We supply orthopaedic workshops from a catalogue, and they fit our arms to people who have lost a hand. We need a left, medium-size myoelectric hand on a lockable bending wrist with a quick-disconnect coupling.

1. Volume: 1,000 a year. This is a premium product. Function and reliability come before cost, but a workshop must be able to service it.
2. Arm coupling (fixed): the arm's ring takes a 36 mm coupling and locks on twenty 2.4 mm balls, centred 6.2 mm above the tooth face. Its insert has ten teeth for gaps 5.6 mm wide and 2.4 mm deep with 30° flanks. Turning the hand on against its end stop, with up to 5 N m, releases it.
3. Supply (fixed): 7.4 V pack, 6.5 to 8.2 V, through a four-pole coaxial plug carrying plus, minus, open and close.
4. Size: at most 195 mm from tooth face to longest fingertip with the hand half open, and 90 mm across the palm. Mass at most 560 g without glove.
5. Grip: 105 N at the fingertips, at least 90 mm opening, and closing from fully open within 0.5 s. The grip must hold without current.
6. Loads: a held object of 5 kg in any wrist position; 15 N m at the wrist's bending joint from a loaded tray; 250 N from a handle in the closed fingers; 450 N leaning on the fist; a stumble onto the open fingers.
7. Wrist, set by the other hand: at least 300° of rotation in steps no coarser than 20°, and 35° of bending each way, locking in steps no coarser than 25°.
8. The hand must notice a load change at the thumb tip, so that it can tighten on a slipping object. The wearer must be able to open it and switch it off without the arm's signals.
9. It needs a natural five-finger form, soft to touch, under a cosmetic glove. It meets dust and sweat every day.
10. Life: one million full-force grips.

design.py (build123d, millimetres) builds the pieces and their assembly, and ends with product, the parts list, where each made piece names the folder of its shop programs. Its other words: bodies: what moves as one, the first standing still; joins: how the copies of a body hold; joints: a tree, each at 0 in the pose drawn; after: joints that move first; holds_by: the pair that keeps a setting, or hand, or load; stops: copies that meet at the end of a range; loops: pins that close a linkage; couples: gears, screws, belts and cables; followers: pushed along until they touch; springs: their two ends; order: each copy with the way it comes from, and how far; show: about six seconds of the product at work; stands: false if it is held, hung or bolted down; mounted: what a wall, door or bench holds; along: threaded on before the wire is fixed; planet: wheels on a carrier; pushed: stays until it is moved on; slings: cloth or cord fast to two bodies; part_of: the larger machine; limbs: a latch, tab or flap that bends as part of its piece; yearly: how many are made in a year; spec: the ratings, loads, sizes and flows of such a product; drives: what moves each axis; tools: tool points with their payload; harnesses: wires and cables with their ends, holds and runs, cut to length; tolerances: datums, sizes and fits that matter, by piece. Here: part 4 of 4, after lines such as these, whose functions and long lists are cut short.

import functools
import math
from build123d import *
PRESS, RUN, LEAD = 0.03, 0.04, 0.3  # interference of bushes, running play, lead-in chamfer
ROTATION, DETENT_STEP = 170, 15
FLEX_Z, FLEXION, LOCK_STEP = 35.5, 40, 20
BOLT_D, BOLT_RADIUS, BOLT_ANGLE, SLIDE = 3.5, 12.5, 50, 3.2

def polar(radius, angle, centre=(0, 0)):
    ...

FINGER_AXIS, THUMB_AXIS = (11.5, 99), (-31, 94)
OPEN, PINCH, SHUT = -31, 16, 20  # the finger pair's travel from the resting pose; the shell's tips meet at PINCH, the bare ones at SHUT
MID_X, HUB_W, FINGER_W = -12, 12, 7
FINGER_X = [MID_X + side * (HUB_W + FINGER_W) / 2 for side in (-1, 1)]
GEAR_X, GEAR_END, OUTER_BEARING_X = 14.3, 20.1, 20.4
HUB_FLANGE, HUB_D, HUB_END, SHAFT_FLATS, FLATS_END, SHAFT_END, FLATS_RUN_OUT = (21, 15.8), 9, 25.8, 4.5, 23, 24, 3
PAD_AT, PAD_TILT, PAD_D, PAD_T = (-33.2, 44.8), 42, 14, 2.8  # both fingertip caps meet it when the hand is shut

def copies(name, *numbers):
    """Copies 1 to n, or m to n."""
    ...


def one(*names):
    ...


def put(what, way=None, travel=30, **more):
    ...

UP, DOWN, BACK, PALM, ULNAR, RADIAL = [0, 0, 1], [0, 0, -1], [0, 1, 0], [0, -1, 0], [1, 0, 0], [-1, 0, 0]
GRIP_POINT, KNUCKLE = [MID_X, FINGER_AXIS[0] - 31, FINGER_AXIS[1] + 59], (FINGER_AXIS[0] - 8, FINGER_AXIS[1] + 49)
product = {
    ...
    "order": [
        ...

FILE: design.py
        {"group": "hand", "steps": [
            put("Drive housing-1"), put("Pinion bush-1", ULNAR), put(copies("Dowel", 2), RADIAL), put(copies("Dowel", 3, 4), ULNAR),
            put("@carrier", RADIAL, 50), put("@drum", RADIAL), put("Drum screw-1", DOWN),
            put(one("Motor", "Motor rotor"), ULNAR, 45), put(copies("Motor screw", 2), RADIAL), put("Motor pulley-1", RADIAL), put("Belt-1", RADIAL),
            put("Pinion shaft-1", RADIAL, 50), put("@side", RADIAL), put(copies("Housing screw", 3), ULNAR, 45), put("Shaft cap-1", RADIAL), put("Button screw-1", RADIAL),
            put("@digits", UP, 40), put("Finger axle-1", ULNAR, 50), put("Circlip-2", RADIAL), put("Axle lock screw-1", BACK),
            put("Thumb axle-1", ULNAR, 40), put("Thumb screw-1", RADIAL), put("Trim screw-6", RADIAL), put("@clutch", ULNAR), put("Hub screw-1", ULNAR),
            put("Key board-1", BACK), put("Trim screw-5", BACK), put(copies("Board washer", 2), DOWN), put("Control board-1", DOWN),
            put(copies("Pan screw", 2, 3), DOWN), put("@cover", ULNAR), put(copies("Cover screw", 3), ULNAR), put("Button-1", BACK), put("Surround-1", BACK),
            put(copies("Trim screw", 2), BACK), put("Palm cover-1", PALM), put(copies("Trim screw", 3, 4), PALM), put("@base", DOWN), put(copies("Foot screw", 4), DOWN)]},
        put("@hand", UP, 40), put("Guard-1", DOWN, 60),
        put("Finger bow-1", ULNAR), put("Bow screw-1", PALM), put("Shell-1", UP, 150),
    ],
    "show": [{"move": {"grip": grip, "slider": slider, "flexion": flexion, "rotation": rotation}, "seconds": seconds} for grip, slider, flexion, rotation, seconds in (
        (OPEN, 0, 0, 0, 0.7), (PINCH, 0, 0, 0, 0.9), (0, SLIDE, 0, 0, 0.4), (0, SLIDE, FLEXION, 0, 0.6), (0, 0, FLEXION, 0, 0.2), (0, SLIDE, FLEXION, 0, 0.2),
        (0, SLIDE, -FLEXION, 0, 1), (0, SLIDE, 0, 0, 0.6), (0, 0, 0, 0, 0.2), (OPEN, 0, 0, -6 * DETENT_STEP, 0.9), (PINCH, 0, 0, -6 * DETENT_STEP, 0.8), (0, 0, 0, 0, 0.9))],
    # The flats that enter the clutch hub
    "tolerances": {"Pinion shaft": {"features": [{"at": [0, side * (SHAFT_FLATS - RUN) / 2, GEAR_END], "place": 0.015} for side in (-1, 1)]}},
    "stands": False, "mounted": ["Crown-1"], "part_of": "arm prosthesis",
    "spec": {"grams": 507, "volts": 7.4, "loads": [
        {"on": "Finger-1", "newtons": 105 / 2, "way": BACK, "at": [FINGER_X[0], *GRIP_POINT[1:]]},  # grip force; each finger takes half of a load
        {"on": "Thumb-1", "newtons": 105, "way": [0, *polar(-1, PAD_TILT)], "at": [MID_X, THUMB_AXIS[0] + PAD_AT[0], THUMB_AXIS[1] + PAD_AT[1]]},
        {"on": "Finger-2", "newtons": 250 / 2, "way": UP, "at": [FINGER_X[1], *KNUCKLE]},  # a handle in the closed fingers
        {"on": "Finger-2", "newtons": 450 / 2, "way": DOWN, "at": [FINGER_X[1], *KNUCKLE]},  # leaning on the fist
        {"joint": "flexion", "newton_metres": 15},  # 120 N on a projecting tray
        {"joint": "rotation", "newton_metres": 5}]},  # the other hand, against the stop
}
